Makers of height-adjustable desks, seats, beds and ventilation flaps need a compact drive that turns a spindle lying across the space where the motor fits. They push a hexagon bar through the drive, so they want a right-angle gear motor with a hollow hexagon output. The load must stay put when the power is off. The host's controller reverses the motor, counts its position and limits its current.

The buyer makes small electric motors and will build this one on its own lines. Its strip-forming machines wrap steel up to 2 mm thick, and the assembly line has no station for shimming or setting gears by hand.

The bar is 12 mm across flats, h11 to EN 10278, and passes right through. The drive bolts to a flat plate with M5 screws parallel to the bar.

| Need | Target or limit |
| --- | --- |
| Volume | 30,000 a year |
| Supply | 24 V DC, 60 W rated, limited to 6 A by the host |
| Rated output | 2.7 N m (3 kg on a 90 mm lever) at 56 rpm, both ways |
| Duty | intermittent, S3 20 % |
| Peak output | 7 N m |
| Power off | holds the rated torque without current |
| Side load on the output | 200 N |
| Position signal | two channels that show direction, steps of 3° or finer at the output, 5 to 24 V supply |
| Blocked output at 6 A | cuts itself off before the motor is harmed |
| Size | 165 mm along the motor, 75 mm along the bar, 90 mm high |
| Mass | 1.4 kg at most |
| Surroundings | indoors, 5 to 40 °C, IP30 |

The designer's answer:

**1. Holding without current picks the gear**

A bevel and spur train is efficient but runs back under load, so it needs a brake. A spring-applied brake adds some 25 mm behind the rotor. That takes a 150 mm motor past the 165 mm limit. A single-start worm turns the corner, reduces and holds in one stage.

I choose module 0.8 on a 10 mm pitch diameter, with 46 teeth. The lead angle is asin(0.8/10) = 4.6°, which locks from a friction of tan 4.6° × cos 20° = 0.075. Greased bronze at rest has 0.1 or more. A two-start worm of this size would need friction of 0.15 to lock. For the same ratio its wheel would have 92 teeth and be about 75 mm across, too tall for 90 mm.

The price is efficiency, which I estimate at 41 %.

**2. Tooth load picks bronze**

The wheel's pitch radius is 18.5 mm, so 2.7 N m puts 146 N on the teeth and 7 N m puts 379 N. Take one tooth loaded at its tip, 1.8 mm above a root 1.53 mm thick, over 5.9 mm of face. Then 6 × 379 × 1.8 / (5.9 × 1.53²) = 296 MPa. Moulded acetal yields near 65 MPa. Drawn phosphor bronze yields at about 400 MPa, so the wheel is bronze.

**3. A 60 mm motor**

- **Torque needed.** The rotor must give 2.7 / (46 × 0.41) = 0.143 N m, plus about 0.022 N m of drag. Peak needs 0.393 N m in all.
- **Winding.** Twelve coils of 30 turns make 720 conductors. With an estimated 0.61 mWb a pole, the constant is 720 × 0.00061 / 2π = 0.070 N m/A. Rated load then draws 2.4 A and peak 5.6 A. Coils of 32 turns would draw less, but give only 56 rpm at 20 °C and miss the speed when colder.
- **Diameter.** A 70 mm can would fit the space. But can, field, stack and copper weigh about 800 g, and would grow by (70/60)², or 290 g. That breaks the mass limit.
- **Return path.** Half the pole flux crosses each side of the can. Over 60 mm of its 1.5 mm wall that would be 0.305 mWb / 90 mm² = 3.4 T, far beyond what steel carries. A split ring of 2 mm DC01 inside the can, the thickest strip the line wraps, brings it to 0.305 / 210 = 1.45 T if the flux spreads along the whole ring. Where the magnet spacer's two pegs pass through ring and can, 188 mm² are left, which makes 1.6 T. The ring's seam lies at a pole's middle, where no flux crosses.
- **Magnets.** Without the host's limit, switching on draws up to 24 V / 1.13 ohm = 21 A for a moment, and cold ferrite demagnetises most easily. I specify Y28H-2, a grade of high coercivity.

**4. Thrust stays at one bearing**

The worm pushes the rotor endwise with the full tooth force, 379 N, in both directions. One 6901 ball bearing is to take it, between a shaft collar and an E-clip. For so small a bearing, makers advise at most a quarter of the static rating endwise, 0.25 × 1460 = 365 N. The rated load's 146 N keeps to that, but the peak doesn't, so the maker must allow it or a stronger bearing must go in. Forward thrust goes into a shoulder in the housing and rearward thrust into a die-cast end shield on two M3 screws. These sit 5.2 mm below the rotor's axis, so the shield tends to tip about the bearing boss's lower edge, 15 mm below the axis. Each screw then takes 379 × 15 / 9.8 / 2 = 290 N. The bending stress in the 2 mm shield is still to be worked out, and may call for a thicker plate. The worm is 11.6 mm across, so it passes through the 12 mm bearing.

The tail runs in a sintered ball that swivels, because a drawn can doesn't hold it exactly in line. A small bronze bush at the nose steadies the worm only near peak load. The shaft is hardened C45. At its 7.8 mm neck, 157 N × 13 mm plus 379 N × 5 mm gives about 84 MPa.

**5. An output that takes a bar and a side load**

The hub is zinc, die-cast into the wheel and broached to 12.1 ± 0.05 mm. At 12.0 mm, a bar at its upper limit would fit only if the broach cut over size. The thinnest bar, 11.89 mm, can turn about 2° either way in it. The hub's metal runs through four 3 mm holes in the wheel, so no key is needed. It turns in two acetal cups. Side load and peak tooth forces together put about 330 N on the more heavily loaded one, or 330 / (18.1 × 10.6) = 1.7 MPa.

The moulded cups need 0.15 mm of radial clearance, and a side load can push the wheel that much toward the worm. The limits I set for the parts can bring the two another 0.18 mm closer: 0.03 from the bored axes, 0.05 from the cups, 0.02 from the journals, 0.01 from the cover's pilot, 0.02 from the wheel's run-out and 0.05 from the worm's.

I therefore cut the worm thread 0.08 mm thin and hob the wheel 0.15 mm deeper than standard. That frees the mesh as axes further apart would, and leaves the housing alone. With the hub pushed over, two gaps count:

- **Flanks.** Backlash is 0.19 mm. The limits take 0.18 × 2 × tan 20° = 0.13 mm and the tooth thicknesses 0.03 mm, so 0.03 mm remains.
- **Tips.** The wheel's tips stand 23.5 − 19.11 − 4 − 0.15 = 0.24 mm off the worm's root. The limits take 0.18 mm and the two diameters 0.02 mm, so 0.04 mm remains.

At standard depth the gaps would be 0.08 and 0.09 mm, and parts at their limits would jam. The price is a backlash of about 0.30 mm with the hub centred, or 0.9° at the output. Nobody sets the mesh.

**6. One housing, opened from the mounting side**

Two halves split along the rotor would put a joint across the bearing seat. One A380 casting keeps the seats of ball bearing and nose bush in line, and a cover closes the wheel chamber. Three M5 bosses are faced 37 mm from the rotor's axis, so the host's plate clears the 30 mm can radius and the cover screws. The peak torque puts about 110 N on the furthest screw, and the side load makes that 220 N at most. An M5 of class 8.8 clamps with some 6 kN, which holds 600 N at a friction of 0.1.

**7. Signals, protection and leads**

A two-pole ring on the rotor passes two Hall latches. Four edges a turn times 46 gives 184 steps, 2.0° each. The board also carries the interference filter. Latches and filter aren't in the model yet. A current-sensing thermal switch sits at the winding's head. It is a self-holding type, which stays open until the power is removed. One that reset itself could start a desk or bed again onto whoever blocked it.

Two sockets face back along the can. Their six leads pass one grommet to the board, and a moulded guard keeps them off the wheel. No lead crosses a moving joint.

**Making it at 30,000 a year**

- Housing, cover and end shield: die-cast aluminium. Seats, faces, tab pockets, threads and most holes are machined.
- Can: deep-drawn DC01, with four tabs staked into the housing.
- Flux ring and laminations: stamped from DC01; the ring is then wrapped.
- Wheel: turned from bronze tube and hobbed on the hub's journals after casting, so teeth and journals share an axis.
- Spacer, insulators, brush holder, guard and cups: moulded, with draft along the pull.
- Tail and nose bushes: sintered bronze.
- Worm shaft and the tail bush's seat: turned from bar; the shaft is then hardened and its seats ground.
- Magnet clip and brush springs: spring wire. Bush retainer and brush terminals: stamped strip.
- Bought: ball bearing, magnets, commutator, brushes, thermal switch, connectors, pins and screws.

**Putting it together**

1. Pin the laminations, time the commutator in the insulator's notch, press the shaft through both, and wind.
2. Add board, brush holder, end shield, ball bearing, E-clip and brushes to make a cartridge.
3. Fit nose bush, near cup, key pin, sockets, grommet and wheel guard to the housing.
4. Slide in the cartridge, drive its two screws from the front and connect the plugs.
5. Slide on the can, already fitted with tail bearing, flux ring, spacer, magnets and clip, and stake the tabs.
6. Roll the greased wheel into the worm, then fit the cover with two screws.

The wheel comes out again behind those two screws.

**Check against the brief**

| Target | Verdict |
| --- | --- |
| 30,000 a year | met by the processes chosen |
| 24 V, 60 W, 6 A | to be tested: I expect 57 W rated and 5.6 A at peak |
| 2.7 N m at 56 rpm | to be tested: 32 turns a coil would give 56 rpm at 20 °C, so the 30 chosen give 56 × 32 / 30 = 60 rpm. Colder magnets take off 3 % or so at 5 °C, which leaves 58 rpm |
| S3 20 % | to be tested |
| 7 N m peak | to be tested: I expect (0.070 × 6 − 0.022) × 46 × 0.41 = 7.5 N m at 6 A, but flux and efficiency are estimates. The ball bearing isn't cleared for the peak's thrust yet |
| Holds unpowered | to be tested, also under vibration: it needs a friction of 0.075, and I expect 0.1 or more at rest |
| 200 N side load | to be tested: with the load at the hub's middle and all parts at their limits, 0.03 mm of backlash remains, and 0.04 mm between the wheel's tips and the worm's root. Wear and warming of the cups aren't counted in this, and could require deeper hobbing |
| Signal steps of 3° | to be tested once the latches are chosen and placed: 2.0° nominal, and 3° only if the latches switched 3 × 46 − 90 = 48° of rotor turn out of place. They must be chosen for the 5 to 24 V rail |
| Blocked output | to be tested: I expect cut-off in about 25 s, with the copper some 20 K warmer; the self-holding switch's fit and its hold at 24 V have to be tested too |
| 165 × 75 × 90 mm | met: 150 × 67 × 77.5 mm |
| 1.4 kg | met by estimate: budget 1.15 kg, about 1.25 kg when the pieces are added up |
| 12 mm bar, M5 plate | met: the smallest hexagon leaves the largest bar 12.05 − 12.00 = 0.05 mm |
| 5 to 40 °C, IP30 | to be tested |

Weak spots, of which I accept only the first:

- The tabs must be prised up to reach brushes or board.
- The steel round the magnets works near saturation. If the flux crowds behind the 36 mm stack, the torque constant falls, so it must be measured on the first samples and the turns a coil matched to it before release.
- The host's 6 A limit is essential, because a stall would otherwise draw up to 21 A. Even at 6 A the output is 7.5 N m, more than the 7 N m peak. That puts 317 MPa on the wheel's teeth, against a yield of 400. A sudden block at full speed adds the rotor's momentum. This load has to be calculated before release, and the host may have to slow the drive ahead of its end stops.

design.py (build123d, millimetres) builds the pieces and their assembly, and ends with product, the parts list, where each made piece names the folder of its shop programs. Its other words: bodies: what moves as one, the first standing still; joins: how the copies of a body hold; joints: a tree, each at 0 in the pose drawn; flexible: thin and springy; couples: gears, screws, belts and cables; springs: their two ends; cables: drawn only; order: each copy with the way it comes from, and how far; show: about six seconds of the product at work; stands: false if it is held, hung or bolted down; mounted: what a wall, door or bench holds; set: formed after fitting; in_place: wound, tied or threaded where it sits; yearly: how many are made in a year; spec: the ratings, loads, sizes and flows of such a product; lead: screwed in along its way; drives: what moves each axis; tools: tool points with their payload. Part 1 of 2:

FILE: design.py
"""Right-angle worm gear motor, 24 V DC, 46:1, self-locking, with a hollow hexagon output and two Hall sensors."""
from functools import cache
from math import acos, asin, atan2, cos, degrees, hypot, pi, radians, sin, tan

from build123d import *


# Stations named _X are measured along the rotor from the seam between can and housing;
# those named _Y along the output from the wheel's middle plane; heights from the rotor's axis.

# Axes
AXIS_Z = 30
OUTPUT_X = 30.5
CENTRES = 23.5
OUTPUT = (OUTPUT_X, CENTRES)

# Fits, on diameter, and shop allowances
PRESS = 0.05
PRESS_COARSE = 0.1  # where a drawn, stamped or moulded face is pressed
PRESS_BEARING = 0.01  # seat m5
PRESS_COMMUTATOR = 0.03  # on a plain, ground seat
RUNNING = 0.03
SLIP = 0.1
RUNNING_MOULDED = 0.3
LEAD_IN = 0.4
EDGE_BREAK = 0.3
STOCK, BORE_STOCK = 0.4, 0.25
DRAFT = 1  # the gear block's sides lean in by this from the parting
SLIDE_DRAFT = 1.5
CORE_DRAFT = 2
SINTER_CHAMFER, SINTER_LAND = 0.25, 0.15

# Can
CAN_R = 30
CAN_T = 1.5
CAN_IN = CAN_R - CAN_T
SHOULDER_X, SHOULDER_FILLET = -73, 2.5
CONE_X, CONE_R, CONE_END_R = -83.2, 23.6, 19
BOSS_X, BOSS_R = -89.2, 10.5
TIP_X, TIP_R = -96.2, 6
CAN_FILLET = 2
TABS, TAB_ANGLE, TAB_W = 4, 75, 8.4
TAB_SET = 0.4  # staked into the spigot's pockets
NOTCH_W, NOTCH_L = 4.4, 2
KEY_ANGLE = TAB_ANGLE - 90  # a pin in a slot through the far tab clocks the can to the housing
KEY_X, KEY_D, KEY_L, KEY_FOOT_R = -3.7, 2, 4, 26.3
PEG_XS, PEG_D = (-61, -38), 3  # holes for the magnet spacer

# Gear housing, outside
BARREL_X, BARREL_CROWN, BARREL_FILLET = 32, 0.6, 0.8
BLOCK_X, BLOCK_TOP, BLOCK_R, BLOCK_Y = 7.5, 47.5, 23.1, 27
BLOCK_CORNER, BLOCK_FILLET, ROOT_FILLET, WEB_FILLET, WEB_FILLET_ARC = 1.3, 0.7, 1.4, 1, 64
RECESS_Y, RECESS_R, RECESS_SLOPE = 21, 19.4, 15
OPENING_D = 28.5
TUNNEL_R, TUNNEL_X = 7.8, 53.2
SCALLOP_R, SCALLOP_AT, SCALLOP_ANGLES, SCALLOP_X, SCALLOP_LIP = 4.6, 28, (213.5, 326.5), 26, 2
SOCKET_Y, SOCKET_Z, SOCKET_X = 6, 41.5, 7.9

# Gear housing, inside and far side
WALL = 2
SPIGOT_X, SPIGOT_BORE = -6, 26.5
STAKE_FLOOR_R, STAKE_ARC, STAKE_END_R = 28, 14, 10
FRONT_WALL_X = 29.5
BULKHEAD_Z, SHELF_X = 13, 5.3
BEARING_X, BEARING_BOSS_R, GREASE_R = 5, 15, 10.3
TUNNEL_BORE, TUNNEL_BORE_X = 12.2, 43.5
TUNNEL_PILOT, TUNNEL_PILOT_X, TUNNEL_CORE_D = 8.7, 51, 8.4
CHAMBER_D, CHAMBER_Y, FLOOR_Y = 42, -7, 16
JOINT_Y = 23.5
POCKET_X, POCKET_END_X, POCKET_TOP = 11.5, 51.4, 45.3
CORNER_CORE, CORNER_CORE_R = (17.2, 42.5), 1.5
FRONT_CORE, FRONT_CORE_L, FRONT_CORE_W, FRONT_CORE_X = (-2, 42.4), 45, 4.6, 46.3
POST_R, RIB_T, RIB_X, RIB_ANGLES = 3.4, 2.4, 18, (240, 300)
COVER_SCREWS = [(11.4, 43.7), (12, 5)]
SHIELD_SCREWS, POST_X, POST_FACE_D = [(-17.6, -5.2), (17.6, -5.2)], 7, 7.8
MOUNTS, MOUNT_BOSS_R, MOUNT_Y = [(48.5, 42.4), (5.5, -5.5), (25.5, -5.5)], 4.6, 37
PORT_D, PORT_FACE_D, PORT_DEPTH = 8, 10.2, 8
GROMMET_Y, GROMMET_Z = -10, 18
M3, M3_DRILL, M3_CLEAR, M3_THREAD, M3_DEPTH = 3, 2.5, 3.4, 7.5, 8.5
SUNK_HEAD_D = 6.72  # ISO 10642 M3
M5, M5_DRILL, M5_THREAD, M5_DEPTH = 5, 4.2, 8, 9.5
DRILL_POINT = 140

# Worm and wheel
MODULE, TEETH, PRESSURE_ANGLE, BACKLASH = 0.8, 46, 20, 0.08
WORM_PITCH_D = 10
WORM_THINNING = 0.08  # the thread is cut thin, so that the mesh stays free when a side load takes up the hub's play
HOB_DEPTH = 0.15  # the wheel is hobbed this much deeper than standard, so that it stays free with parts at their limits too
LEAD_ANGLE = degrees(asin(MODULE / WORM_PITCH_D))
WORM_LEAD = pi * MODULE / cos(radians(LEAD_ANGLE))
WORM_D, WORM_ROOT_D = WORM_PITCH_D + 2 * MODULE, WORM_PITCH_D - 2.5 * MODULE
WORM_ROOT_W = WORM_LEAD / 2 + WORM_THINNING - 2.5 * MODULE * tan(radians(PRESSURE_ANGLE))
WHEEL_PITCH_D = TEETH * WORM_LEAD / pi
WHEEL_D = WHEEL_PITCH_D + 2 * (MODULE - HOB_DEPTH)
WHEEL_LEAD = pi * WHEEL_PITCH_D / tan(radians(LEAD_ANGLE))
WHEEL_Y, WHEEL_BORE, THRUST_Y = 3.5, 21, 5.2
ANCHORS, ANCHOR_D, ANCHORS_AT = 4, 3, 13.5  # the hub's zinc runs through these holes

# Wheel guard
GUARD_T, GUARD_FLOOR_T, GUARD_DRAFT, GUARD_PLAY, GUARD_WINDOW = 1, 1.2, 0.6, 0.1, 24
GUARD_LUGS, GUARD_LUGS_AT, GUARD_LUG_L = (36, 57), 21.5, 3
APRON_R, APRON_L, APRON_ARC = 20.1, 3, 80

# Output hub and its bearing cups
HEX_AF = 12.1  # broached within 0.05 either way; takes hexagon bar 12 h11, EN 10278
HUB_BORE, HUB_Y = 18.4, 16.5
HUB_FAR_Y = 20
HUB_D = HUB_BORE - RUNNING_MOULDED
JOURNAL_TAPER = 0.012  # draft of journals and cups alike
HUB_FILLET = 0.5
FLANGE_R = 16
CUP_FLOOR_Y, CUP_BOSS_R, CUP_BOSS_Y = 15.8, 11.3, 16.1
CUP_SEAM = 0.4
CUP_SEAT_D, CUP_RIM_Y, CUP_BACK_Y, END_FLOAT = 32, 20.2, 13.8, 0.3
LUG_R, LUG_L, LUG_PLAY = 1.3, 2.2, 0.25

# Gear cover
COVER_R, COVER_CORNER, COVER_RECESS_R, COVER_PLAY = 22.5, 4, 17.5, 0.05
COVER_GAP, COVER_ROOM_CORNER = 0.3, 4.5

# Shaft and bearings
# The shaft steps down toward its tail, so that sensor magnet, commutator and stack each pass freely to a steel shoulder of their own.
SHAFT_D, COLLAR_D, COLLAR_X = 12, 14, -3
COMMUTATOR_BORE, STACK_BORE = 10, 8.5
TAIL_D, TAIL_X, TAIL_END_X = 8, -77.5, -90
NOSE_D, NOSE_X = 5, 50.3
NOSE_PLAY = 0.15  # the nose bush only steadies the worm at peak load; 0.15 of run-out at the tail leaves it free
NECK_D, NECK_X, WORM_START_X, WORM_END_X = 7.8, 17.6, 20, 43
BEARING_D, BEARING_W, INNER_RING_D, SEAL_D, SEAL_RECESS = 24, 6, 15.8, 20.2, 0.3  # 6901-2RS, ISO 15
CIRCLIP_GROOVE_D, CIRCLIP_GROOVE_W, CIRCLIP_D, CIRCLIP_T, CIRCLIP_MOUTH = 9, 1.15, 18.5, 1.1, 7.6  # DIN 6799 size 9
CIRCLIP_X = BEARING_X + BEARING_W
NOSE_SEAT_D, NOSE_BUSH_L = 9, 6
NOSE_BUSH_D = NOSE_SEAT_D + PRESS

# Self-aligning tail bearing, heights from the ball's centre
BALL_X, BALL_D, BALL_BAND, TAIL_BUSH_L = -83, 14, 4.2, 8
SEAT_D, SEAT_BORE, SEAT_FLANGE_Z, SEAT_LEDGE_Z = 2 * (BOSS_R - CAN_T) + PRESS_COARSE, 12.5, 1.6, 3.1
SEAT_LIP_T, SEAT_LIP_R = 0.8, 12.1
RETAINER_D, RETAINER_T = 26, 0.25
FINGERS, FINGER_W, FINGER_ROOT_R, FINGER_TIP_R = 6, 2.5, 10.6, 6.1  # the ball lifts the tips by 0.33: 25 N in all

# End shield
SHIELD_T, SHIELD_BORE, SHIELD_BOSS_R, SHIELD_NUT_X = 2, 20.5, 3.7, 1.5
BOARD_POSTS = [(-10, -17.3), (10, -17.3), (17, 13)]
BOARD_RESTS, REST_R = [(-17, 16.5), (-3.5, 23.5)], 1.5
SOLDER_NOTCH = 8  # a straight iron reaches each brush terminal's pad through it

# Armature and field
LAMINATIONS, LAMINATION_T, STACK_X = 36, 1, -67.5
STACK_L = LAMINATIONS * LAMINATION_T
STACK_PIN_D, STACK_PINS_AT = 2, 7.2
DIAMOND_L, DIAMOND_W = 3.2, 1.5  # diagonals of the relief on each insulator's second peg
ARMATURE_R, SLOTS, TOOTH_W, SLOT_ROOT_R, SLOT_TOP_R, SLOT_MOUTH = 21.5, 12, 2.8, 9.5, 19.4, 2
INSULATOR_T, SLEEVE_R, SLEEVE_L, SLEEVE_GAP = 1.2, 6.3, 10.2, 0.3
HEAD_R, HEAD_L, LINER = 19, 8, 0.3
COMMUTATOR_R, COMMUTATOR_L, HOOK_R, HOOK_L = 10, 14, 12, 3
COMMUTATOR_X = STACK_X + STACK_L + SLEEVE_L + SLEEVE_GAP
TIMING_W, TIMING_L = 2, 2  # the commutator's lug in the sleeve's notch times the bars to the slots
RING_D, RING_L = 21, 3.5
AIR_GAP, MAGNET_ARC, MAGNET_L, MAGNET_X = 0.6, 135, 42, -70.5
GLUE_LINE = 0.04
FLUX_RING_T, FLUX_RING_L, FLUX_RING_HOLE = 2, 60, 3.2
FLUX_RING_SEAM, FLUX_RING_PRELOAD = 3, 4  # degrees: the seam as fitted, and how much wider it stands when free
FLUX_RING_IN = CAN_IN - FLUX_RING_T
MAGNET_R = FLUX_RING_IN - GLUE_LINE
SPACER_T, SPACER_L, SPACER_ARC = 2.5, 32, 180 - MAGNET_ARC
CLIP_WIRE, CLIP_LEG, CLIP_X, CLIP_PRELOAD, CLIP_BITE = 1.2, 24, -66, 12, 0.2

# Board and brush gear, in the board's plane as seen from the armature
BOARD_X, BOARD_T, BOARD_R, BOARD_BORE, BOARD_HOLE, LEAD_NOTCH = 0.5, 1.6, 26, 15, 5.2, 6.5
HOLDER_PLATE_Z, HOLDER_T, HOLDER_RING_R, HOLDER_BORE_R, LEG_R, ARM_W = 7, 2, 13.4, 10.8, 3.4, 5
BRUSH_W, BRUSH_H, BRUSH_L, BRUSH_PLAY, GUIDE_WALL = 6, 5, 7.5, 0.2, 1.5
GUIDE_Z = HOLDER_PLATE_Z + HOLDER_T
BRUSH_Z = GUIDE_Z + (BRUSH_H + BRUSH_PLAY) / 2
GUIDE_TOP = GUIDE_Z + BRUSH_H + BRUSH_PLAY + GUIDE_WALL
GUIDE_END, PIGTAIL_SLOT = 25.6, 2
SPRING_D, SPRING_WIRE, SPRING_L, SPRING_FREE, SPRING_COILS = 4.4, 0.35, 5.5, 10.5, 6
TERMINAL_R = COMMUTATOR_R + BRUSH_L + SPRING_L
TERMINAL_T, TERMINAL_W, TERMINAL_H, TERMINAL_NECK, TERMINAL_PIN, TERMINAL_PIN_L = 1, 8.4, 19.5, 3.6, 1.5, 2.6
EYE_Z, EYE_D, TERMINAL_HOLE = 17.2, 1.4, 2
SWITCH_AT, SWITCH_PLAN, SWITCH_Z, SWITCH_L = (0, -15.5), (7.2, 3.8), 4.7, 15  # it ends 1.5 from the winding's head
SWITCH_PINS, SWITCH_PIN, SWITCH_HOLE = [(-2.5, 0), (2.5, 0)], 1, 1.3
# both plugs pass the housing's ports, so that each socket comes with its leads and plug, finished and tested
POWER_AT, POWER_TURN, POWER_PLAN, POWER_PITCH, POWER_PIN, POWER_HOLE = (-2, 20), -90, (5.8, 4), 2.5, 1, 1.3
SIGNAL_AT, SIGNAL_PLAN, SIGNAL_PITCH, SIGNAL_PIN, SIGNAL_HOLE = (16.3, 10.5), (6.2, 3), 1.25, 0.35, 0.6
POWER_PINS = [(k * POWER_PITCH, 0) for k in (-0.5, 0.5)]
SIGNAL_PINS = [(k * SIGNAL_PITCH, 0) for k in (-1.5, -0.5, 0.5, 1.5)]
HEADER_H, HEADER_BASE, HEADER_WALL, PLUG_H, PLUG_KEY_W, PIN_TOP, PIN_TAIL = 6, 1.5, 0.6, 7, 2, 5, 3
POWER_LEAD, SIGNAL_LEAD, PIGTAIL = 1.5, 0.9, 0.9

# Panel sockets, and the way of their leads
SOCKET_RIM_D, SOCKET_RIM_T, SOCKET_MOUTH = 10, 0.8, 6
SOCKET_L, SOCKET_PINS_AT, SOCKET_GRIP, BARB_H, BARB_W = 6.2, 1.4, 4.3, 0.45, 2.4
GROMMET_D, GROMMET_L, GROMMET_BORE, GROMMET_SLIT = 9.2, 3, 4.6, 0.2
LEADS_AT, POWER_LAY, SIGNAL_LAY = 1.5, (35, 325), (255, 205, 155, 105)
DUCT_X, DUCT_Z = 17.6, 43  # between the roof and the wheel guard

ON_END = (Align.CENTER, Align.CENTER, Align.MIN)
OUTWARD = (Align.MIN, Align.CENTER)


def polar(radius, angle):
    return radius * cos(radians(angle)), radius * sin(radians(angle))


HOLDER_LEGS = [(-y, z) for y, z in BOARD_POSTS]
SOCKETS = [(side * SOCKET_Y, SOCKET_Z) for side in (-1, 1)]
PORTS = [*SOCKETS, (GROMMET_Y, GROMMET_Z)]
LUGS = [(0, side * CUP_SEAT_D / 2) for side in (-1, 1)]
CLIP_R, CLIP_Z = polar(FLUX_RING_IN - CLIP_WIRE / 2, MAGNET_ARC / 2 + degrees(asin((CLIP_WIRE / 2 - CLIP_BITE) / FLUX_RING_IN)))


def across_rotor(x):
    """The plane square to the rotor at x; its coordinates are (y, z)."""
    return Plane.YZ.offset(x)


def across_output(y):
    """The plane square to the output at y; its coordinates are (x, z), and it faces -y."""
    return Plane.XZ.offset(-y)


def outline(corners, plane=Plane.XY):
    """A face through corners (u, v), or (u, v, radius) where the corner is rounded."""
    with BuildSketch(plane) as sketch:
        with BuildLine():
            Polyline([corner[:2] for corner in corners], close=True)
        make_face()
        for u, v, radius in (corner for corner in corners if len(corner) == 3):
            fillet(sketch.vertices().sort_by_distance((u, v, 0))[0], radius)
    return sketch.sketch


def off_axis(edge):
    return hypot(edge.center().Y, edge.center().Z)


# ---------------------------------------------------------------- can and field

def can_contour(inset):
    """The can's outside (inset 0) or inside (inset CAN_T), from the rim to the axis."""
    convex, concave = CAN_FILLET - inset, CAN_FILLET - CAN_T + inset
    slant = inset * (hypot(CONE_R - CONE_END_R, SHOULDER_X - CONE_X) - CONE_R + CONE_END_R) / (SHOULDER_X - CONE_X)
    return [(CAN_R - inset, 0), (CAN_R - inset, SHOULDER_X + inset, SHOULDER_FILLET - inset),
            (CONE_R - slant, SHOULDER_X + inset, concave), (CONE_END_R - slant, CONE_X + inset, convex),
            (BOSS_R - inset, CONE_X + inset, concave), (BOSS_R - inset, BOSS_X + inset, convex),
            (TIP_R - inset, BOSS_X + inset, concave), (TIP_R - inset, TIP_X + inset, convex), (0, TIP_X + inset)]


def key_slot_corners():
    """The slot in the can's rim, with its lead-in."""
    half = (KEY_D + SLIP) / 2
    side = [(half, KEY_X - half - 0.3, 0.8), (half, -1), (half + 0.8, 1)]
    return side + [(-u, v, *r) for u, v, *r in side[::-1]]


def make_can(staked=True):
    with BuildPart() as can:
        revolve(outline(can_contour(0) + can_contour(CAN_T)[::-1], Plane.XZ.rotated((0, 0, 45))), Axis.Z)
        with BuildSketch():
            with PolarLocations(CAN_IN, TABS), GridLocations(0, TAB_W + NOTCH_W, 1, 2):
                Rectangle(4 * CAN_T, NOTCH_W)
        extrude(amount=-NOTCH_L, mode=Mode.SUBTRACT)
        with BuildSketch(Plane.YZ.rotated((0, 0, 90 - TAB_ANGLE))):
            with Locations([(0, x) for x in PEG_XS]):
                Circle(PEG_D / 2)
        extrude(amount=CAN_R + 1, mode=Mode.SUBTRACT)
        if staked:
            with BuildSketch():
                with PolarLocations(CAN_IN, TABS):
                    Rectangle(4 * CAN_T, TAB_W)
            windows = extrude(amount=-NOTCH_L, mode=Mode.SUBTRACT)
            bent = [(CAN_IN, -NOTCH_L), (CAN_R, -NOTCH_L), (CAN_R - TAB_SET, 0), (CAN_IN - TAB_SET, 0)]
            add(revolve(outline(bent, Plane.XZ.rotated((0, 0, 45))), Axis.Z, mode=Mode.PRIVATE) & windows)
        extrude(outline(key_slot_corners(), Plane.YZ.rotated((0, 0, KEY_ANGLE - TAB_ANGLE))), CAN_R + 1, mode=Mode.SUBTRACT)
    return can.part


def make_flux_ring():
    """Lines the can behind the magnets and shares their return flux with it. Its open seam lies at a pole's middle,
    where no flux crosses. It springs out against the can, and the spacer's pegs key it."""
    section = [(FLUX_RING_IN, 0), (CAN_IN, 0), (CAN_IN, FLUX_RING_L), (FLUX_RING_IN, FLUX_RING_L)]
    with BuildPart() as flux_ring:
        revolve(outline(section, Plane.XZ.rotated((0, 0, FLUX_RING_SEAM / 2))), Axis.Z, 360 - FLUX_RING_SEAM)
        with BuildSketch(Plane.XZ):
            with Locations([(0, x - MAGNET_X) for x in PEG_XS]):
                Circle(FLUX_RING_HOLE / 2)
        extrude(amount=-CAN_R, mode=Mode.SUBTRACT)
    return flux_ring.part


def make_field_magnet():
    inner, outer = ARMATURE_R + AIR_GAP, MAGNET_R
    with BuildPart() as magnet:
        section = [(inner, 0), (outer, 0), (outer, MAGNET_L), (inner, MAGNET_L)]
        revolve(outline(section, Plane.XZ.rotated((0, 0, -MAGNET_ARC / 2))), Axis.Z, MAGNET_ARC)
    return magnet.part


def make_magnet_spacer():
    """Pegged through the flux ring into the can's wall, it is the fixed stop for both magnets, whose edges wedge it in."""
    middle, outer = sum(PEG_XS) / 2, MAGNET_R
    with BuildPart() as spacer:
        with BuildSketch(Plane.XZ.rotated((-SPACER_ARC / 2, 0, 0))), Locations((middle, outer - SPACER_T / 2)):
            Rectangle(SPACER_L, SPACER_T)
        revolve(axis=Axis.X, revolution_arc=SPACER_ARC)
        with Locations([(x, 0, outer - 1) for x in PEG_XS]):
            Cylinder((PEG_D - SLIP) / 2, FLUX_RING_T + CAN_T + 1, align=ON_END)
        chamfer(spacer.edges().group_by(Axis.Z)[-1], EDGE_BREAK)
    return spacer.part


def make_magnet_clip():
    """A hairpin that spreads the magnets against the flux ring and the spacer."""
    with BuildPart() as clip:
        with BuildLine():
            Line((-CLIP_R, 0), (-CLIP_R, CLIP_LEG))
            ThreePointArc((-CLIP_R, CLIP_LEG), (0, CLIP_LEG + CLIP_R), (CLIP_R, CLIP_LEG))
            Line((CLIP_R, CLIP_LEG), (CLIP_R, 0))
        with BuildSketch(Plane((-CLIP_R, 0, 0), z_dir=(0, 1, 0))):
            Circle(CLIP_WIRE / 2)
        sweep()
    return clip.part


def bush(bore, outside, length):
    """A sintered sleeve; each chamfer ends in a land for the punch."""
    end = [(bore / 2, SINTER_CHAMFER), (bore / 2 + SINTER_LAND, SINTER_CHAMFER), (bore / 2 + SINTER_LAND + SINTER_CHAMFER, 0),
           (outside / 2 - SINTER_LAND - SINTER_CHAMFER, 0), (outside / 2 - SINTER_LAND, SINTER_CHAMFER), (outside / 2, SINTER_CHAMFER)]
    with BuildPart() as part:
        revolve(outline(end + [(r, length - z) for r, z in end[::-1]], Plane.XZ), Axis.Z)
    return part.part


def make_tail_bush(sizing=0):
    """A ball that swivels in its seat. It isn't pressed in, so its bore keeps its size. Until it is sized, it has a band for the die."""
    with BuildPart() as ball:
        with BuildSketch(Plane.XZ):
            Circle((BALL_D + sizing) / 2)
            if sizing:
                Rectangle(BALL_D + 3 * sizing, BALL_BAND)
            Rectangle(BALL_D, TAIL_BUSH_L, align=OUTWARD, mode=Mode.INTERSECT)
        revolve()
        with Locations((0, 0, -TAIL_BUSH_L / 2)):
            add(bush(TAIL_D - sizing, BALL_D + 1, TAIL_BUSH_L), mode=Mode.INTERSECT)
    return ball.part


def seat_contour(crimped):
    """(radius, height) round the bush seat's outside, from its foot over the lip to the ledge."""
    foot, recess, fold = BOSS_X + CAN_T - BALL_X, (RETAINER_D + SLIP) / 2, SEAT_LEDGE_Z + RETAINER_T
    rim = recess + SEAT_LIP_T
    upright = fold + SEAT_LIP_T * (rim ** 2 - SEAT_LIP_R ** 2) / (rim ** 2 - recess ** 2)
    lip = [(rim, fold + SEAT_LIP_T), (SEAT_LIP_R, fold + SEAT_LIP_T), (SEAT_LIP_R, fold), (recess, fold)] if crimped else [(rim, upright), (recess, upright)]
    return [(SEAT_D / 2 - LEAD_IN, foot), (SEAT_D / 2, foot + 2 * LEAD_IN), (SEAT_D / 2, SEAT_FLANGE_Z), (rim, SEAT_FLANGE_Z), *lip, (recess, SEAT_LEDGE_Z)]


def make_bush_seat(crimped=True):
    """Pressed into the can's boss; its lip is rolled over the retainer."""
    contour, socket = seat_contour(crimped), (BALL_D + RUNNING) / 2
    mouth = [(socket + LEAD_IN, SEAT_LEDGE_Z), (socket, SEAT_LEDGE_Z - LEAD_IN), (socket, 0), (SEAT_BORE / 2, 0), (SEAT_BORE / 2, contour[0][1])]
    section = outline(contour + mouth)
    with BuildPart() as seat:
        with BuildSketch(Plane.XZ):
            add(section)
            Circle(socket, mode=Mode.SUBTRACT)
        revolve()
    return seat.part


def finger_gap_corners():
    """The gap along +x between two of the retainer's fingers."""
    half = lambda r: r * tan(pi / FINGERS) - FINGER_W / 2 / cos(pi / FINGERS)
    side = [(FINGER_TIP_R - 1, half(FINGER_TIP_R - 1), 0.3), (FINGER_ROOT_R, half(FINGER_ROOT_R), 1)]
    return [(u, -v, r) for u, v, r in side] + side[::-1]


def make_bush_retainer():
    """A spring disc, drawn flat; its fingers press the ball into the seat."""
    gap = outline(finger_gap_corners())
    with BuildPart() as retainer:
        with BuildSketch():
            Circle(RETAINER_D / 2)
            Circle(FINGER_TIP_R, mode=Mode.SUBTRACT)
            with PolarLocations(0, FINGERS):
                add(gap, mode=Mode.SUBTRACT)
        extrude(amount=RETAINER_T)
    return retainer.part


def make_nose_bush(sizing=0):
    return bush(NOSE_D - sizing, NOSE_BUSH_D + sizing, NOSE_BUSH_L)


# ---------------------------------------------------------------- gear housing

def block_outline():
    return outline([(BLOCK_X, CENTRES - BLOCK_R), (OUTPUT_X + BLOCK_R, CENTRES - BLOCK_R, BLOCK_R),
                    (OUTPUT_X + BLOCK_R, BLOCK_TOP, BLOCK_CORNER), (BLOCK_X, BLOCK_TOP, BLOCK_CORNER)], across_output(0))


@cache
def housing_skin():
    """Barrel, gear block and worm tunnel as one solid, with stock on the seam face and the mounting bosses."""
    with BuildPart() as block:
        extrude(block_outline(), BLOCK_Y, taper=DRAFT)
        fillet(block.faces().sort_by(Axis.Y)[0].edges(), BLOCK_FILLET)
        mirror(about=Plane.XZ)
    with BuildPart() as tunnel:
        with BuildSketch(across_rotor(FRONT_WALL_X)):
            Circle(TUNNEL_R)
            Rectangle(2 * TUNNEL_R, CENTRES + 2, align=(Align.CENTER, Align.MIN))
        extrude(amount=TUNNEL_X - FRONT_WALL_X)
        roof = [(0, -CAN_R), (TUNNEL_X - 0.7, -CAN_R), (TUNNEL_X, 0), (TUNNEL_X - 0.7, CAN_R), (0, CAN_R)]
        extrude(outline(roof), CAN_R, both=True, mode=Mode.INTERSECT)
        fillet(tunnel.edges().filter_by(lambda e: e.center().X > TUNNEL_X - 1 and abs(e.center().Y) > 4), BARREL_FILLET)
        for side in (-1, 1):
            foot, wall = side * (TUNNEL_R - 0.02), BLOCK_R - (TUNNEL_R + 2.5) * tan(radians(DRAFT))
            blend = [(wall - 1, foot - side), (wall + 1.1, foot - side), (wall + 1.1, foot), (wall, foot, WEB_FILLET),
                     (wall, foot + 1.5 * side), (wall - 1, foot + 1.5 * side)]
            revolve(outline(blend, Plane((OUTPUT_X, 0, CENTRES), (0, 0, -1), (1, 0, 0))), Axis((OUTPUT_X, 0, CENTRES), (0, -1, 0)), WEB_FILLET_ARC)
    with BuildPart() as skin:
        revolve(outline([(-STOCK, 0), (BARREL_X + BARREL_CROWN, 0), (BARREL_X, -CAN_R), (-STOCK, -CAN_R)], Plane.XZ), Axis.X)
        for angle in SCALLOP_ANGLES:
            with Locations(across_rotor(SCALLOP_X).location * Rot(Z=angle) * Pos(SCALLOP_AT, 0)):
                Cone(SCALLOP_R, SCALLOP_R + 0.3, BARREL_X + 1 - SCALLOP_X, align=ON_END, mode=Mode.SUBTRACT)
        on_barrel = lambda edge: abs(off_axis(edge) - CAN_R) < 0.01
        fillet(skin.edges().filter_by(on_barrel).filter_by_position(Axis.X, SCALLOP_X + 1, BARREL_X - 1), SCALLOP_LIP)
        fillet(skin.faces().filter_by_position(Axis.X, BARREL_X - 0.5, BARREL_X + 1).edges().filter_by(lambda e: off_axis(e) > 20), BARREL_FILLET)
        add(block)
        fillet(skin.edges().filter_by(on_barrel).filter_by(lambda e: all(abs(v.X - BLOCK_X) < 0.6 for v in e.vertices())), ROOT_FILLET)
        add(tunnel)
        with Locations(across_output(-RECESS_Y)), Locations(OUTPUT):
            Cone(RECESS_R, RECESS_R + 10 * tan(radians(RECESS_SLOPE)), 10, align=ON_END, mode=Mode.SUBTRACT)
        extrude(cover_room(CAN_R + 1, 0.6), CAN_R + 1 - JOINT_Y - STOCK, taper=3, mode=Mode.SUBTRACT)
        with BuildSketch(across_output(JOINT_Y)):
            with Locations(MOUNTS):
                Circle(MOUNT_BOSS_R)
        extrude(amount=JOINT_Y - MOUNT_Y - STOCK, taper=DRAFT)
        with BuildSketch(across_output(MOUNT_Y + STOCK)):
            with Locations(MOUNTS):
                Circle(M5_DRILL / 2 - BORE_STOCK)
        extrude(amount=M5_DEPTH, taper=CORE_DRAFT, mode=Mode.SUBTRACT)
    return skin.part


def front_core():
    """Hollows the corner under the upper mounting boss, from the block's front."""
    with BuildPart() as core:
        with BuildSketch(across_rotor(OUTPUT_X + BLOCK_R + 1)), Locations(FRONT_CORE):
            SlotOverall(FRONT_CORE_L, FRONT_CORE_W)
        extrude(amount=FRONT_CORE_X - OUTPUT_X - BLOCK_R - 1, taper=2 * CORE_DRAFT)
    return core.part


def cover_room(y, margin=0):
    """What is left free for the cover on the far side."""
    left, low = BLOCK_X - COVER_GAP - margin, CENTRES - BLOCK_R - COVER_GAP - margin
    return outline([(left, low, COVER_ROOM_CORNER + margin), (2 * CAN_R, low), (2 * CAN_R, 2 * CAN_R), (left, 2 * CAN_R)], across_output(y))


@cache
def wheel_room():
    """The cored room for the wheel, the leads and the front bearing cup, open to the far side."""
    mouth = JOINT_Y + 1
    post_x, post_z = COVER_SCREWS[0][0] + M3, COVER_SCREWS[0][1] - M3
    boss_x, boss_z = (c - MOUNT_BOSS_R - 0.1 for c in MOUNTS[0])
    with BuildPart() as room:
        with BuildSketch(across_output(mouth)):
            with Locations(OUTPUT):
                Circle(CHAMBER_D / 2 - BORE_STOCK)
        extrude(amount=mouth + FLOOR_Y, taper=DRAFT)
        pocket = [(POCKET_X, CENTRES, 2), (POCKET_END_X, CENTRES, 2), (POCKET_END_X, boss_z, 2), (boss_x, boss_z), (boss_x, POCKET_TOP, 2),
                  (post_x, POCKET_TOP, 2), (post_x, post_z, 1), (POCKET_X, post_z, 1.5)]
        extrude(outline(pocket, across_output(mouth)), mouth + FLOOR_Y, taper=DRAFT)
        fillet(room.faces().sort_by(Axis.Y)[0].edges(), 0.5)
        with BuildSketch(across_output(0.5 - FLOOR_Y)):
            with Locations(CORNER_CORE):
                Circle(CORNER_CORE_R)
        extrude(amount=BLOCK_Y - WALL - FLOOR_Y + 0.5, taper=CORE_DRAFT)
        for diameter, depth in ((CUP_SEAT_D, CUP_RIM_Y - STOCK), (OPENING_D, RECESS_Y)):
            with BuildSketch(across_output(-FLOOR_Y)):
                with Locations(OUTPUT):
                    Circle(diameter / 2 - BORE_STOCK)
            extrude(amount=depth - FLOOR_Y, taper=CORE_DRAFT)
        with BuildSketch(across_output(-FLOOR_Y)):
            with Locations(OUTPUT), Locations(LUGS):
                Circle(LUG_R + LUG_PLAY)
        extrude(amount=LUG_L + LUG_PLAY, taper=CORE_DRAFT)
    return room.part


@cache
def barrel_room():
    """The cored room inside the barrel, round the wheel's wall, the bearing boss and the posts."""
    front = across_rotor(FRONT_WALL_X)
    with BuildPart() as room:
        with BuildSketch(across_rotor(SPIGOT_X)):
            Circle(SPIGOT_BORE)
        extrude(amount=FRONT_WALL_X - SPIGOT_X, taper=SLIDE_DRAFT)
        with BuildSketch(across_output(0)):
            with Locations(OUTPUT):
                Circle(CHAMBER_D / 2 + 1.8)
            Polygon((BLOCK_X, BULKHEAD_Z), (OUTPUT_X, BULKHEAD_Z - 4), (OUTPUT_X, CAN_R), (BLOCK_X, CAN_R), align=None)
        extrude(amount=CAN_R, both=True, mode=Mode.SUBTRACT)
        # wall under the cover's lower ear, and the boss for its screw
        screw_x, screw_z = COVER_SCREWS[1]
        shelf = [(JOINT_Y - WALL - 0.4, -WALL - 0.6, 1.5), (CAN_R, -WALL - 0.6), (CAN_R, CENTRES), (JOINT_Y - WALL - 0.4, CENTRES)]
        extrude(-outline(shelf, front).face(), FRONT_WALL_X - SHELF_X, taper=SLIDE_DRAFT, mode=Mode.SUBTRACT)
        boss = [(11, screw_z - POST_R, 1.5), (CAN_R, screw_z - POST_R), (CAN_R, screw_z + POST_R), (11, screw_z + POST_R, 1.5)]
        extrude(-outline(boss, front).face(), FRONT_WALL_X - screw_x + 3, taper=SLIDE_DRAFT, mode=Mode.SUBTRACT)
        for places, radius, top in (([(0, 0)], BEARING_BOSS_R, BEARING_X - STOCK), (SHIELD_SCREWS, POST_R + 0.3, POST_X - STOCK),
                                    ([polar(SCALLOP_AT, a) for a in SCALLOP_ANGLES], SCALLOP_R + WALL, SCALLOP_X - WALL)):
            with BuildSketch(front):
                with Locations(places):
                    Circle(radius)
            extrude(amount=top - FRONT_WALL_X, taper=SLIDE_DRAFT, mode=Mode.SUBTRACT)
        for angles, outer, thick, top in (([degrees(atan2(z, y)) for y, z in SHIELD_SCREWS], hypot(*SHIELD_SCREWS[0]), 2 * RIB_T, POST_X + 0.5),
                                          (RIB_ANGLES, CAN_R, RIB_T, RIB_X)):
            with BuildSketch(front):
                with Locations([Rot(Z=angle) * Pos(BEARING_D / 2, 0) for angle in angles]):
                    Rectangle(outer - BEARING_D / 2, thick + 0.6, align=OUTWARD)
            extrude(amount=top - FRONT_WALL_X, taper=SLIDE_DRAFT, mode=Mode.SUBTRACT)
        for radius, end, draft_angle in ((BEARING_D / 2 - BORE_STOCK, BEARING_X + BEARING_W - STOCK, CORE_DRAFT),
                                         (GREASE_R, FRONT_WALL_X, SLIDE_DRAFT)):
            with BuildSketch(across_rotor(BEARING_X - STOCK)):
                Circle(radius)
            extrude(amount=end - BEARING_X + STOCK, taper=draft_angle)
        with BuildSketch(front):
            Circle(TUNNEL_CORE_D / 2)
        extrude(amount=NOSE_X - FRONT_WALL_X, taper=SLIDE_DRAFT)
    return room.part


def tapped_hole(major, drill, thread, depth):
    """The room of a blind tapped hole along +z, with the drill's point."""
    point = drill / 2 / tan(radians(DRILL_POINT / 2))
    with BuildPart() as hole:
        revolve(outline([(0, 0), (major / 2, 0), (major / 2, thread), (drill / 2, thread), (drill / 2, depth), (0, depth + point)], Plane.XZ), Axis.Z)
    return hole.part


def cast_spigot():
    with BuildPart() as spigot:
        with BuildSketch(across_rotor(-STOCK)):
            Circle(CAN_IN + 1.5 * STOCK)
        extrude(amount=SPIGOT_X + STOCK, taper=CORE_DRAFT)
    return spigot.part


@cache
def housing_casting():
    with BuildPart() as casting:
        add(housing_skin())
        add(cast_spigot())
        add(barrel_room(), mode=Mode.SUBTRACT)
        add(wheel_room(), mode=Mode.SUBTRACT)
        add(front_core(), mode=Mode.SUBTRACT)
    return casting.part


def make_gear_housing():
    spigot, seat = CAN_IN + PRESS_COARSE / 2, BEARING_D / 2
    cone = (TUNNEL_BORE - NOSE_SEAT_D) / 2 / tan(radians(DRILL_POINT / 2))
    output_axis = Plane((OUTPUT_X, 0, CENTRES))
    joint = cover_room(JOINT_Y) - across_output(JOINT_Y) * Pos(*MOUNTS[0]) * Circle(MOUNT_BOSS_R)
    with BuildPart() as housing:
        add(housing_casting())
        # spigot and seam face, a pocket for each of the can's tabs, and the key pin's hole
        turned = [(SPIGOT_X, spigot - LEAD_IN), (SPIGOT_X + LEAD_IN, spigot), (0, spigot), (0, CAN_R + 1), (SPIGOT_X, CAN_R + 1)]
        revolve(outline(turned), Axis.X, mode=Mode.SUBTRACT)
        with BuildSketch(across_rotor(0)):
            with BuildLine(mode=Mode.PRIVATE):
                sweep_arc = CenterArc((0, 0), STAKE_FLOOR_R + STAKE_END_R, -STAKE_ARC / 2, STAKE_ARC)
            with PolarLocations(0, TABS, TAB_ANGLE):
                SlotArc(sweep_arc, 2 * STAKE_END_R)
        extrude(amount=-NOTCH_L, mode=Mode.SUBTRACT)
        with BuildSketch(Plane.XY.rotated((KEY_ANGLE - 90, 0, 0))), Locations((KEY_X, 0)):
            Circle(KEY_D / 2)
        extrude(amount=CAN_R, mode=Mode.SUBTRACT)
        # bearing boss and seat, worm tunnel and nose bush seat, in line
        bored = [(0, 0), (0, BEARING_BOSS_R), (BEARING_X, BEARING_BOSS_R),
                 (BEARING_X, seat + LEAD_IN), (BEARING_X + LEAD_IN, seat), (BEARING_X + BEARING_W, seat),
                 (BEARING_X + BEARING_W, TUNNEL_BORE / 2), (TUNNEL_BORE_X, TUNNEL_BORE / 2), (TUNNEL_BORE_X + cone, NOSE_SEAT_D / 2),
                 (NOSE_X, NOSE_SEAT_D / 2), (NOSE_X, TUNNEL_PILOT / 2), (TUNNEL_PILOT_X, TUNNEL_PILOT / 2), (TUNNEL_PILOT_X, 0)]
        revolve(outline(bored), Axis.X, mode=Mode.SUBTRACT)
        # mounting face, cover joint, wheel chamber and cup seat
        split(bisect_by=across_output(MOUNT_Y))
        extrude(joint, JOINT_Y - CAN_R, mode=Mode.SUBTRACT)
        chamber = [(0, JOINT_Y), (CHAMBER_D / 2 + LEAD_IN, JOINT_Y), (CHAMBER_D / 2, JOINT_Y - LEAD_IN),
                   (CHAMBER_D / 2, CHAMBER_Y), (CUP_SEAT_D / 2 + LEAD_IN, CHAMBER_Y),
                   (CUP_SEAT_D / 2 + LEAD_IN, -FLOOR_Y), (CUP_SEAT_D / 2, -FLOOR_Y - LEAD_IN), (CUP_SEAT_D / 2, -CUP_RIM_Y),
                   (OPENING_D / 2, -CUP_RIM_Y), (OPENING_D / 2, -RECESS_Y - 1), (0, -RECESS_Y - 1)]
        revolve(outline(chamber, output_axis), Axis(output_axis.origin, (0, 1, 0)), mode=Mode.SUBTRACT)
        # spot-faced ports for sockets and grommet
        with Locations(across_rotor(SOCKET_X)), Locations(PORTS):
            Cylinder(PORT_D / 2, PORT_DEPTH, align=ON_END, mode=Mode.SUBTRACT)
            Cylinder(PORT_FACE_D / 2, SOCKET_X, align=(Align.CENTER, Align.CENTER, Align.MAX), mode=Mode.SUBTRACT)
        # the end shield's screws pass from the front face through two spot-faced posts
        with Locations(across_rotor(0)), Locations(SHIELD_SCREWS):
            Cylinder(POST_FACE_D / 2, POST_X, align=ON_END, mode=Mode.SUBTRACT)
        with Locations(across_rotor(BARREL_X + EDGE_BREAK)), Locations(SHIELD_SCREWS):
            CounterSinkHole(M3_CLEAR / 2, SUNK_HEAD_D / 2 + EDGE_BREAK, BARREL_X, counter_sink_angle=90)
        m3 = tapped_hole(M3, M3_DRILL, M3_THREAD, M3_DEPTH)
        with Locations(across_output(JOINT_Y)), Locations(COVER_SCREWS):
            add(m3, mode=Mode.SUBTRACT)
        m5 = tapped_hole(M5, M5_DRILL, M5_THREAD, M5_DEPTH)
        with Locations(across_output(MOUNT_Y)), Locations(MOUNTS):
            add(m5, mode=Mode.SUBTRACT)
    return housing.part


def make_gear_cover(stock=0):
    """About the output's axis, with z = 0 on the joint face and the pilot upward; with stock, the casting."""
    top, thick = BLOCK_TOP - 0.5 - CENTRES, BLOCK_Y - JOINT_Y
    pilot, high = (CHAMBER_D - COVER_PLAY) / 2, JOINT_Y - FLOOR_Y
    floor, rim = JOINT_Y - RECESS_Y, JOINT_Y - CUP_RIM_Y
    clear = MOUNT_BOSS_R + COVER_GAP
    left, low = MOUNTS[0][0] - OUTPUT_X - clear, MOUNTS[0][1] - CENTRES - clear
    plate = [(-COVER_R, -COVER_R, COVER_CORNER), (COVER_R, -COVER_R, COVER_R), (COVER_R, low, 1), (left, low, clear), (left, top, 1), (-COVER_R, top, 1)]
    with BuildPart() as cover:
        extrude(-outline(plate, Plane.XY.offset(stock)).face(), thick + stock, taper=CORE_DRAFT)
        fillet(cover.faces().sort_by(Axis.Z)[0].edges(), BLOCK_FILLET)
        with BuildSketch():
            Circle(pilot + 1.5 * stock)
        extrude(amount=high, taper=CORE_DRAFT if stock else 0)
        lean = stock / 2
        hollow = [(0, -thick), (COVER_RECESS_R + (thick + floor) * tan(radians(RECESS_SLOPE)), -thick), (COVER_RECESS_R, floor),
                  (OPENING_D / 2 - stock, floor), (OPENING_D / 2 - stock + lean / 2, rim + stock), (CUP_SEAT_D / 2 - stock - lean / 2, rim + stock),
                  (CUP_SEAT_D / 2 - stock + lean / 2, high), (0, high)]
        revolve(outline(hollow, Plane.XZ), Axis.Z, mode=Mode.SUBTRACT)
        if not stock:
            chamfer(cover.faces().sort_by(Axis.Z)[-1].edges(), LEAD_IN)
        with BuildSketch(Plane.XY.offset(high)):
            with Locations(LUGS):
                Circle(LUG_R + LUG_PLAY)
        extrude(amount=-LUG_L - LUG_PLAY, taper=CORE_DRAFT, mode=Mode.SUBTRACT)
        with BuildSketch(Plane.XY.offset(-thick)):
            with Locations([(x - OUTPUT_X, z - CENTRES) for x, z in COVER_SCREWS]):
                Circle(M3_CLEAR / 2 + 0.1)
        extrude(amount=thick + STOCK, taper=CORE_DRAFT, mode=Mode.SUBTRACT)
    return cover.part


# ---------------------------------------------------------------- output

def make_bearing_cup():
    """Plain bearing for the hub; its sleeve's end takes the wheel's thrust, and two lugs keep it from turning."""
    bore, seat = HUB_BORE / 2, (CUP_SEAT_D + PRESS_COARSE) / 2
    end, foot = THRUST_Y + END_FLOAT, OPENING_D / 2 - 0.15
    mouth = bore + (CUP_BOSS_Y - end) * JOURNAL_TAPER
    back = seat + (FLOOR_Y - CUP_BACK_Y) * tan(radians(CORE_DRAFT))  # this rim stands free behind the seat, and takes parting and gate
    section = [(mouth, end + EDGE_BREAK), (mouth + EDGE_BREAK, end), (CUP_BOSS_R + 0.2, end), (CUP_BOSS_R + 0.4, CUP_BACK_Y, 0.8),
               (back, CUP_BACK_Y), (seat, FLOOR_Y), (seat, CUP_RIM_Y - LEAD_IN), (seat - LEAD_IN, CUP_RIM_Y),
               (OPENING_D / 2, CUP_RIM_Y), (foot, CUP_FLOOR_Y - CUP_SEAM), (foot - CUP_SEAM, CUP_FLOOR_Y - CUP_SEAM), (foot - CUP_SEAM - 0.1, CUP_FLOOR_Y),
               (CUP_BOSS_R, CUP_FLOOR_Y), (CUP_BOSS_R - 0.1, CUP_BOSS_Y), (bore, CUP_BOSS_Y)]
    with BuildPart() as cup:
        revolve(outline(section, Plane.XZ), Axis.Z)
        with BuildSketch(Plane.XY.offset(CUP_BACK_Y)):
            with Locations(LUGS):
                Circle(LUG_R)
        extrude(amount=FLOOR_Y + LUG_L - CUP_BACK_Y, taper=DRAFT)
    return cup.part


def make_output_hub(cast=False):
    """Cast into the wheel, with a flange on each side of it. As cast, the hexagon narrows toward the middle; it is broached to size."""
    radius = lambda y: HUB_D / 2 + (CUP_BOSS_Y - y) * JOURNAL_TAPER
    near, far = ([(0, side * end), (radius(end), side * end, HUB_FILLET), (radius(THRUST_Y), side * THRUST_Y, HUB_FILLET),
                  (FLANGE_R - 0.1, side * THRUST_Y), (FLANGE_R, side * WHEEL_Y)] for side, end in ((1, HUB_Y), (-1, HUB_FAR_Y)))
    with BuildPart() as hub:
        revolve(outline(near + far[::-1], Plane.XZ), Axis.Z)
        add(wheel_blank(), mode=Mode.SUBTRACT)
        for plane, end in ((Plane.XY, HUB_FAR_Y), (-Plane.XY, HUB_Y)):
            with BuildSketch(plane.offset(-end)):
                RegularPolygon((HEX_AF - STOCK * cast) / 2, 6, major_radius=False)
            extrude(amount=end, taper=DRAFT * cast, mode=Mode.SUBTRACT)
        with Locations((0, 0, -HUB_FAR_Y)):  # lead-in for the bar
            Cone(HEX_AF / 2 + 1.2, HEX_AF / 2 - 0.8, 1.2, align=ON_END, mode=Mode.SUBTRACT)
    return hub.part

def wheel_holes():
    with BuildSketch() as holes:
        Circle(WHEEL_BORE / 2)
        with PolarLocations(ANCHORS_AT, ANCHORS):
            Circle(ANCHOR_D / 2)
    return holes.sketch


def wheel_blank():
    with BuildPart() as blank:
        Cylinder(WHEEL_D / 2, 2 * WHEEL_Y)
        extrude(wheel_holes(), WHEEL_Y, both=True, mode=Mode.SUBTRACT)
    return blank.part


def tooth_flank():
    """(radius, half the tooth's angle) up an involute flank, in the wheel's middle plane."""
    pitch_r = WHEEL_PITCH_D / 2
    base_r = pitch_r / hypot(1, tan(radians(PRESSURE_ANGLE)) / cos(radians(LEAD_ANGLE)))
    involute = lambda r: tan(acos(min(base_r / r, 1))) - acos(min(base_r / r, 1))
    half = (WORM_LEAD / 2 - BACKLASH - 2 * HOB_DEPTH * tan(radians(PRESSURE_ANGLE))) / WHEEL_PITCH_D + involute(pitch_r)
    return [(r, degrees(half - involute(r))) for r in (pitch_r - HOB_DEPTH + k * MODULE for k in (-1.25, -0.3, 1))]


def make_worm_wheel():
    # the hob feeds straight through, so the teeth have no throat; running-in beds them to the worm
    flank, pitch, twist = tooth_flank(), 360 / TEETH, 360 * WHEEL_Y / WHEEL_LEAD
    with BuildSketch(Plane.XY.offset(-WHEEL_Y)) as toothed:
        with BuildLine():
            for middle in (270 - twist + k * pitch for k in range(TEETH)):
                up, down = ([polar(r, middle + side * half) for r, half in flank] for side in (-1, 1))
                ThreePointArc(up)
                Line(up[-1], down[-1])
                ThreePointArc(down[::-1])
                Line(down[0], polar(flank[0][0], middle + pitch - flank[0][1]))
        make_face()
    with BuildPart() as wheel:
        add(Solid.extrude_linear_with_rotation(toothed.sketch.face(), (0, 0, -WHEEL_Y), (0, 0, 2 * WHEEL_Y), 2 * twist))
        extrude(wheel_holes(), WHEEL_Y, both=True, mode=Mode.SUBTRACT)
    return wheel.part


def guard_radius(z):
    """The wheel guard's outside; z runs from the wheel's middle plane toward the near side."""
    return CHAMBER_D / 2 - GUARD_PLAY - (z + FLOOR_Y) * tan(radians(GUARD_DRAFT))


def guard_room():
    rim, floor = GUARD_PLAY - FLOOR_Y, -CHAMBER_Y - GUARD_FLOOR_T
    with BuildPart() as room, Locations((0, 0, rim)):
        Cone(guard_radius(rim) - GUARD_T, guard_radius(floor) - GUARD_T, floor - rim, align=ON_END)
    return room.part


def guard_window():
    with BuildPart() as window:
        with BuildSketch(Plane.XZ.offset(CHAMBER_D / 3)):
            RectangleRounded(GUARD_WINDOW, WORM_D - 0.6, 2)
        extrude(amount=CHAMBER_D, taper=DRAFT)
    return window.part


def make_wheel_guard():
    """A cup that shuts wheel and grease off from the leads. It stands between the chamber's shoulder and the cover's pilot,
    two lugs keep its window at the worm, and an apron closes the worm's room."""
    rim, back, bore = GUARD_PLAY - FLOOR_Y, -CHAMBER_Y, CUP_BOSS_R + 0.35
    body = [(bore, rim), (guard_radius(rim), rim), (guard_radius(back), back, 0.2), (bore + EDGE_BREAK, back), (bore, back - EDGE_BREAK)]
    apron = [(APRON_R - GUARD_T - 0.1, back), (APRON_R, back), (APRON_R - 0.1, back + APRON_L), (APRON_R - GUARD_T, back + APRON_L)]
    with BuildPart() as guard:
        revolve(outline(body, Plane.XZ), Axis.Z)
        revolve(outline(apron, Plane.XZ.rotated((0, 0, 270 - APRON_ARC / 2))), Axis.Z, APRON_ARC)
        with Locations([(*polar(GUARD_LUGS_AT, angle), rim) for angle in GUARD_LUGS]):
            Cone(LUG_R, LUG_R - 0.1, GUARD_LUG_L, align=ON_END)
        add(guard_room(), mode=Mode.SUBTRACT)
        add(guard_window(), mode=Mode.SUBTRACT)
    return guard.part


# ---------------------------------------------------------------- rotor

def shaft_contour(grind=0):
    """(radius, x) from nose to tail, without the circlip's groove; grind is the stock a side on journals and ground seats."""
    nose, seat, commutator, tail = (d / 2 + grind for d in (NOSE_D - NOSE_PLAY, SHAFT_D + PRESS_BEARING, COMMUTATOR_BORE + PRESS_COMMUTATOR, TAIL_D - RUNNING))
    worm, neck, sleeve = WORM_D / 2, NECK_D / 2, (COMMUTATOR_BORE - SLIP) / 2
    core, pilot = (STACK_BORE + PRESS_COARSE) / 2, (STACK_BORE - SLIP) / 2
    return [(nose - LEAD_IN, NOSE_X), (nose, NOSE_X - LEAD_IN), (nose, WORM_END_X - grind), (worm, WORM_END_X - worm + NOSE_D / 2),
            (worm, WORM_START_X + worm - neck), (neck, WORM_START_X), (neck, NECK_X), (worm, NECK_X - worm + neck),
            (seat, NECK_X - worm + neck - LEAD_IN), (seat, BEARING_X), (COLLAR_D / 2, BEARING_X), (COLLAR_D / 2, COLLAR_X),
            (SHAFT_D / 2, COLLAR_X), (SHAFT_D / 2, COMMUTATOR_X + COMMUTATOR_L + EDGE_BREAK), (SHAFT_D / 2 - EDGE_BREAK, COMMUTATOR_X + COMMUTATOR_L),
            (commutator, COMMUTATOR_X + COMMUTATOR_L), (commutator, COMMUTATOR_X), (sleeve, COMMUTATOR_X - LEAD_IN),
            (sleeve, STACK_X + STACK_L), (core, STACK_X + STACK_L), (core, STACK_X - LEAD_IN), (pilot, STACK_X - 1),
            (pilot, TAIL_X + 1), (tail, TAIL_X), (tail, TAIL_END_X + 2), (tail - 2 * LEAD_IN, TAIL_END_X)]


def make_worm_shaft():
    over = WORM_D / 2 + 0.1
    mouth = WORM_ROOT_W / 2 + (over - WORM_ROOT_D / 2) * tan(radians(PRESSURE_ANGLE))
    gap = [(WORM_ROOT_D / 2, -WORM_ROOT_W / 2), (over, -mouth), (over, mouth), (WORM_ROOT_D / 2, WORM_ROOT_W / 2)]
    with BuildPart() as turn:
        with BuildLine() as path:
            Helix(WORM_LEAD, WORM_LEAD, WORM_PITCH_D / 2)
        sweep(outline(gap, Plane.XZ), path.line, is_frenet=True)
    with BuildPart() as shaft:
        revolve(outline([(0, NOSE_X), *shaft_contour(), (0, TAIL_END_X)], Plane.XZ.rotated((0, 0, 45))), Axis.Z)
        with BuildSketch(Plane.XY.offset(CIRCLIP_X)):
            Circle(COLLAR_D / 2)
            Circle(CIRCLIP_GROOVE_D / 2, mode=Mode.SUBTRACT)
        extrude(amount=CIRCLIP_GROOVE_W, mode=Mode.SUBTRACT)
        for k in range(-4, 5):
            with Locations((0, 0, OUTPUT_X + (k - 0.25) * WORM_LEAD)):
                add(turn, mode=Mode.SUBTRACT)
    return shaft.part


def slot_corners(inset=0):
    """One winding slot along +x, between parallel-sided teeth; without inset it has its mouth."""
    half = lambda r: r * tan(pi / SLOTS) - (TOOTH_W / 2 + inset) / cos(pi / SLOTS)
    root, top = SLOT_ROOT_R + inset, SLOT_TOP_R - inset
    side = [(root, half(root), 0.8 - inset), (top, half(top), 1 - inset)]
    if not inset:
        side += [(top + 0.5, SLOT_MOUTH / 2), (ARMATURE_R + 1, SLOT_MOUTH / 2)]
    return [(u, -v, *r) for u, v, *r in side] + side[::-1]


def star(radius):
    slot = outline(slot_corners())
    with BuildSketch() as sketch:
        Circle(radius)
        with PolarLocations(0, SLOTS, 180 / SLOTS):
            add(slot, mode=Mode.SUBTRACT)
    return sketch.sketch


def make_lamination():
    with BuildPart() as lamination:
        extrude(star(ARMATURE_R), LAMINATION_T)
        Hole(STACK_BORE / 2)
        with PolarLocations(STACK_PINS_AT, 4):  # two for the stack's pins, two for the insulators' pegs
            Hole(STACK_PIN_D / 2)
    return lamination.part


def pin(diameter, length):
    with BuildPart() as part:
        Cylinder(diameter / 2, length, align=ON_END)
        chamfer(part.edges().filter_by(GeomType.CIRCLE), diameter / 10)
    return part.part


def make_stack_pin():
    return pin(STACK_PIN_D, STACK_L)


def make_key_pin():
    return pin(KEY_D, KEY_L)


def make_end_insulator():
    """A round peg places it on the stack; a diamond peg clocks it, and is free along the line between the two."""
    diamond = outline([(DIAMOND_L / 2, 0), (0, DIAMOND_W / 2), (-DIAMOND_L / 2, 0), (0, -DIAMOND_W / 2)])
    with BuildPart() as insulator:
        extrude(star(ARMATURE_R - 0.5), INSULATOR_T)
        Cone(SLEEVE_R + 0.2, SLEEVE_R, SLEEVE_L, align=ON_END)
        Cone(COMMUTATOR_BORE / 2 + 0.1, COMMUTATOR_BORE / 2 + 0.25, SLEEVE_L, align=ON_END, mode=Mode.SUBTRACT)
        with Locations((SLEEVE_R, 0, SLEEVE_L)):
            Box(SLEEVE_R, TIMING_W + SLIP, 2 * TIMING_L, mode=Mode.SUBTRACT)
        with BuildSketch():
            with PolarLocations(STACK_PINS_AT, 2, 90):
                Circle((STACK_PIN_D + PRESS) / 2)
        extrude(amount=-2 * LAMINATION_T)
        chamfer(insulator.edges().group_by(Axis.Z)[0], EDGE_BREAK)
        with BuildSketch(), Locations((0, STACK_PINS_AT)):
            Circle(DIAMOND_L)
            add(diamond, mode=Mode.SUBTRACT)
        extrude(amount=-2 * LAMINATION_T, mode=Mode.SUBTRACT)
    return insulator.part


def make_winding():
    """Twelve lap coils as one body: the bundles in the slots, both heads, and a lead to each hook."""
    bundle = outline(slot_corners(LINER))
    with BuildPart() as winding:
        with BuildSketch(Plane.XY.offset(-INSULATOR_T)):
            with PolarLocations(0, SLOTS, 180 / SLOTS):
                add(bundle)
        extrude(amount=STACK_L + 2 * INSULATOR_T)
        for foot, way in ((-INSULATOR_T, -1), (STACK_L + INSULATOR_T, 1)):
            head = [(SLEEVE_R + 0.4, foot), (HEAD_R + 0.5, foot), (HEAD_R - 1, foot + way * HEAD_L, 5), (SLEEVE_R + 0.4, foot + way * HEAD_L, 2)]
            revolve(outline(head, Plane.XZ), Axis.Z)
        with BuildSketch(Plane.XY.offset(COMMUTATOR_X - STACK_X)):
            with PolarLocations((COMMUTATOR_R + HOOK_R) / 2, SLOTS):
                Circle(0.5)
        extrude(amount=-2)
    return winding.part


def make_commutator():
    with BuildPart() as commutator:
        with BuildSketch():
            Circle(COMMUTATOR_R)
            with PolarLocations(COMMUTATOR_R, SLOTS, 180 / SLOTS):
                Rectangle(2, 0.5, mode=Mode.SUBTRACT)
        extrude(amount=COMMUTATOR_L)
        with BuildSketch():
            with PolarLocations(COMMUTATOR_R, SLOTS):
                Rectangle(2 * (HOOK_R - COMMUTATOR_R), 1.6)
        extrude(amount=HOOK_L)
        with BuildSketch():
            Rectangle(SLEEVE_R, TIMING_W, align=OUTWARD)
        extrude(amount=-TIMING_L)
        Hole(COMMUTATOR_BORE / 2)
    return commutator.part


def ring(bore, outside, length):
    with BuildPart() as part:
        Cylinder(outside / 2, length, align=ON_END)
        Hole(bore / 2)
    return part.part


def make_sensor_magnet():
    return ring(SHAFT_D + SLIP, RING_D, RING_L)


def make_bearing_inner_ring():
    return ring(SHAFT_D, INNER_RING_D, BEARING_W)


def make_bearing_outer_ring():
    """With its two seals."""
    with BuildPart() as outer:
        add(ring(INNER_RING_D + 0.2, BEARING_D, BEARING_W))
        with Locations((0, 0, 0), (0, 0, BEARING_W)):
            Cylinder(SEAL_D / 2, 2 * SEAL_RECESS, mode=Mode.SUBTRACT)
    return outer.part


def make_circlip():
    with BuildPart() as circlip:
        with BuildSketch():
            Circle(CIRCLIP_D / 2)
            Circle(CIRCLIP_GROOVE_D / 2, mode=Mode.SUBTRACT)
            Rectangle(CIRCLIP_D, CIRCLIP_MOUTH, align=OUTWARD, mode=Mode.SUBTRACT)
            with PolarLocations(CIRCLIP_GROOVE_D / 2, 2, 120, 240):
                Circle(1.8, mode=Mode.SUBTRACT)
        extrude(amount=CIRCLIP_T)
    return circlip.part
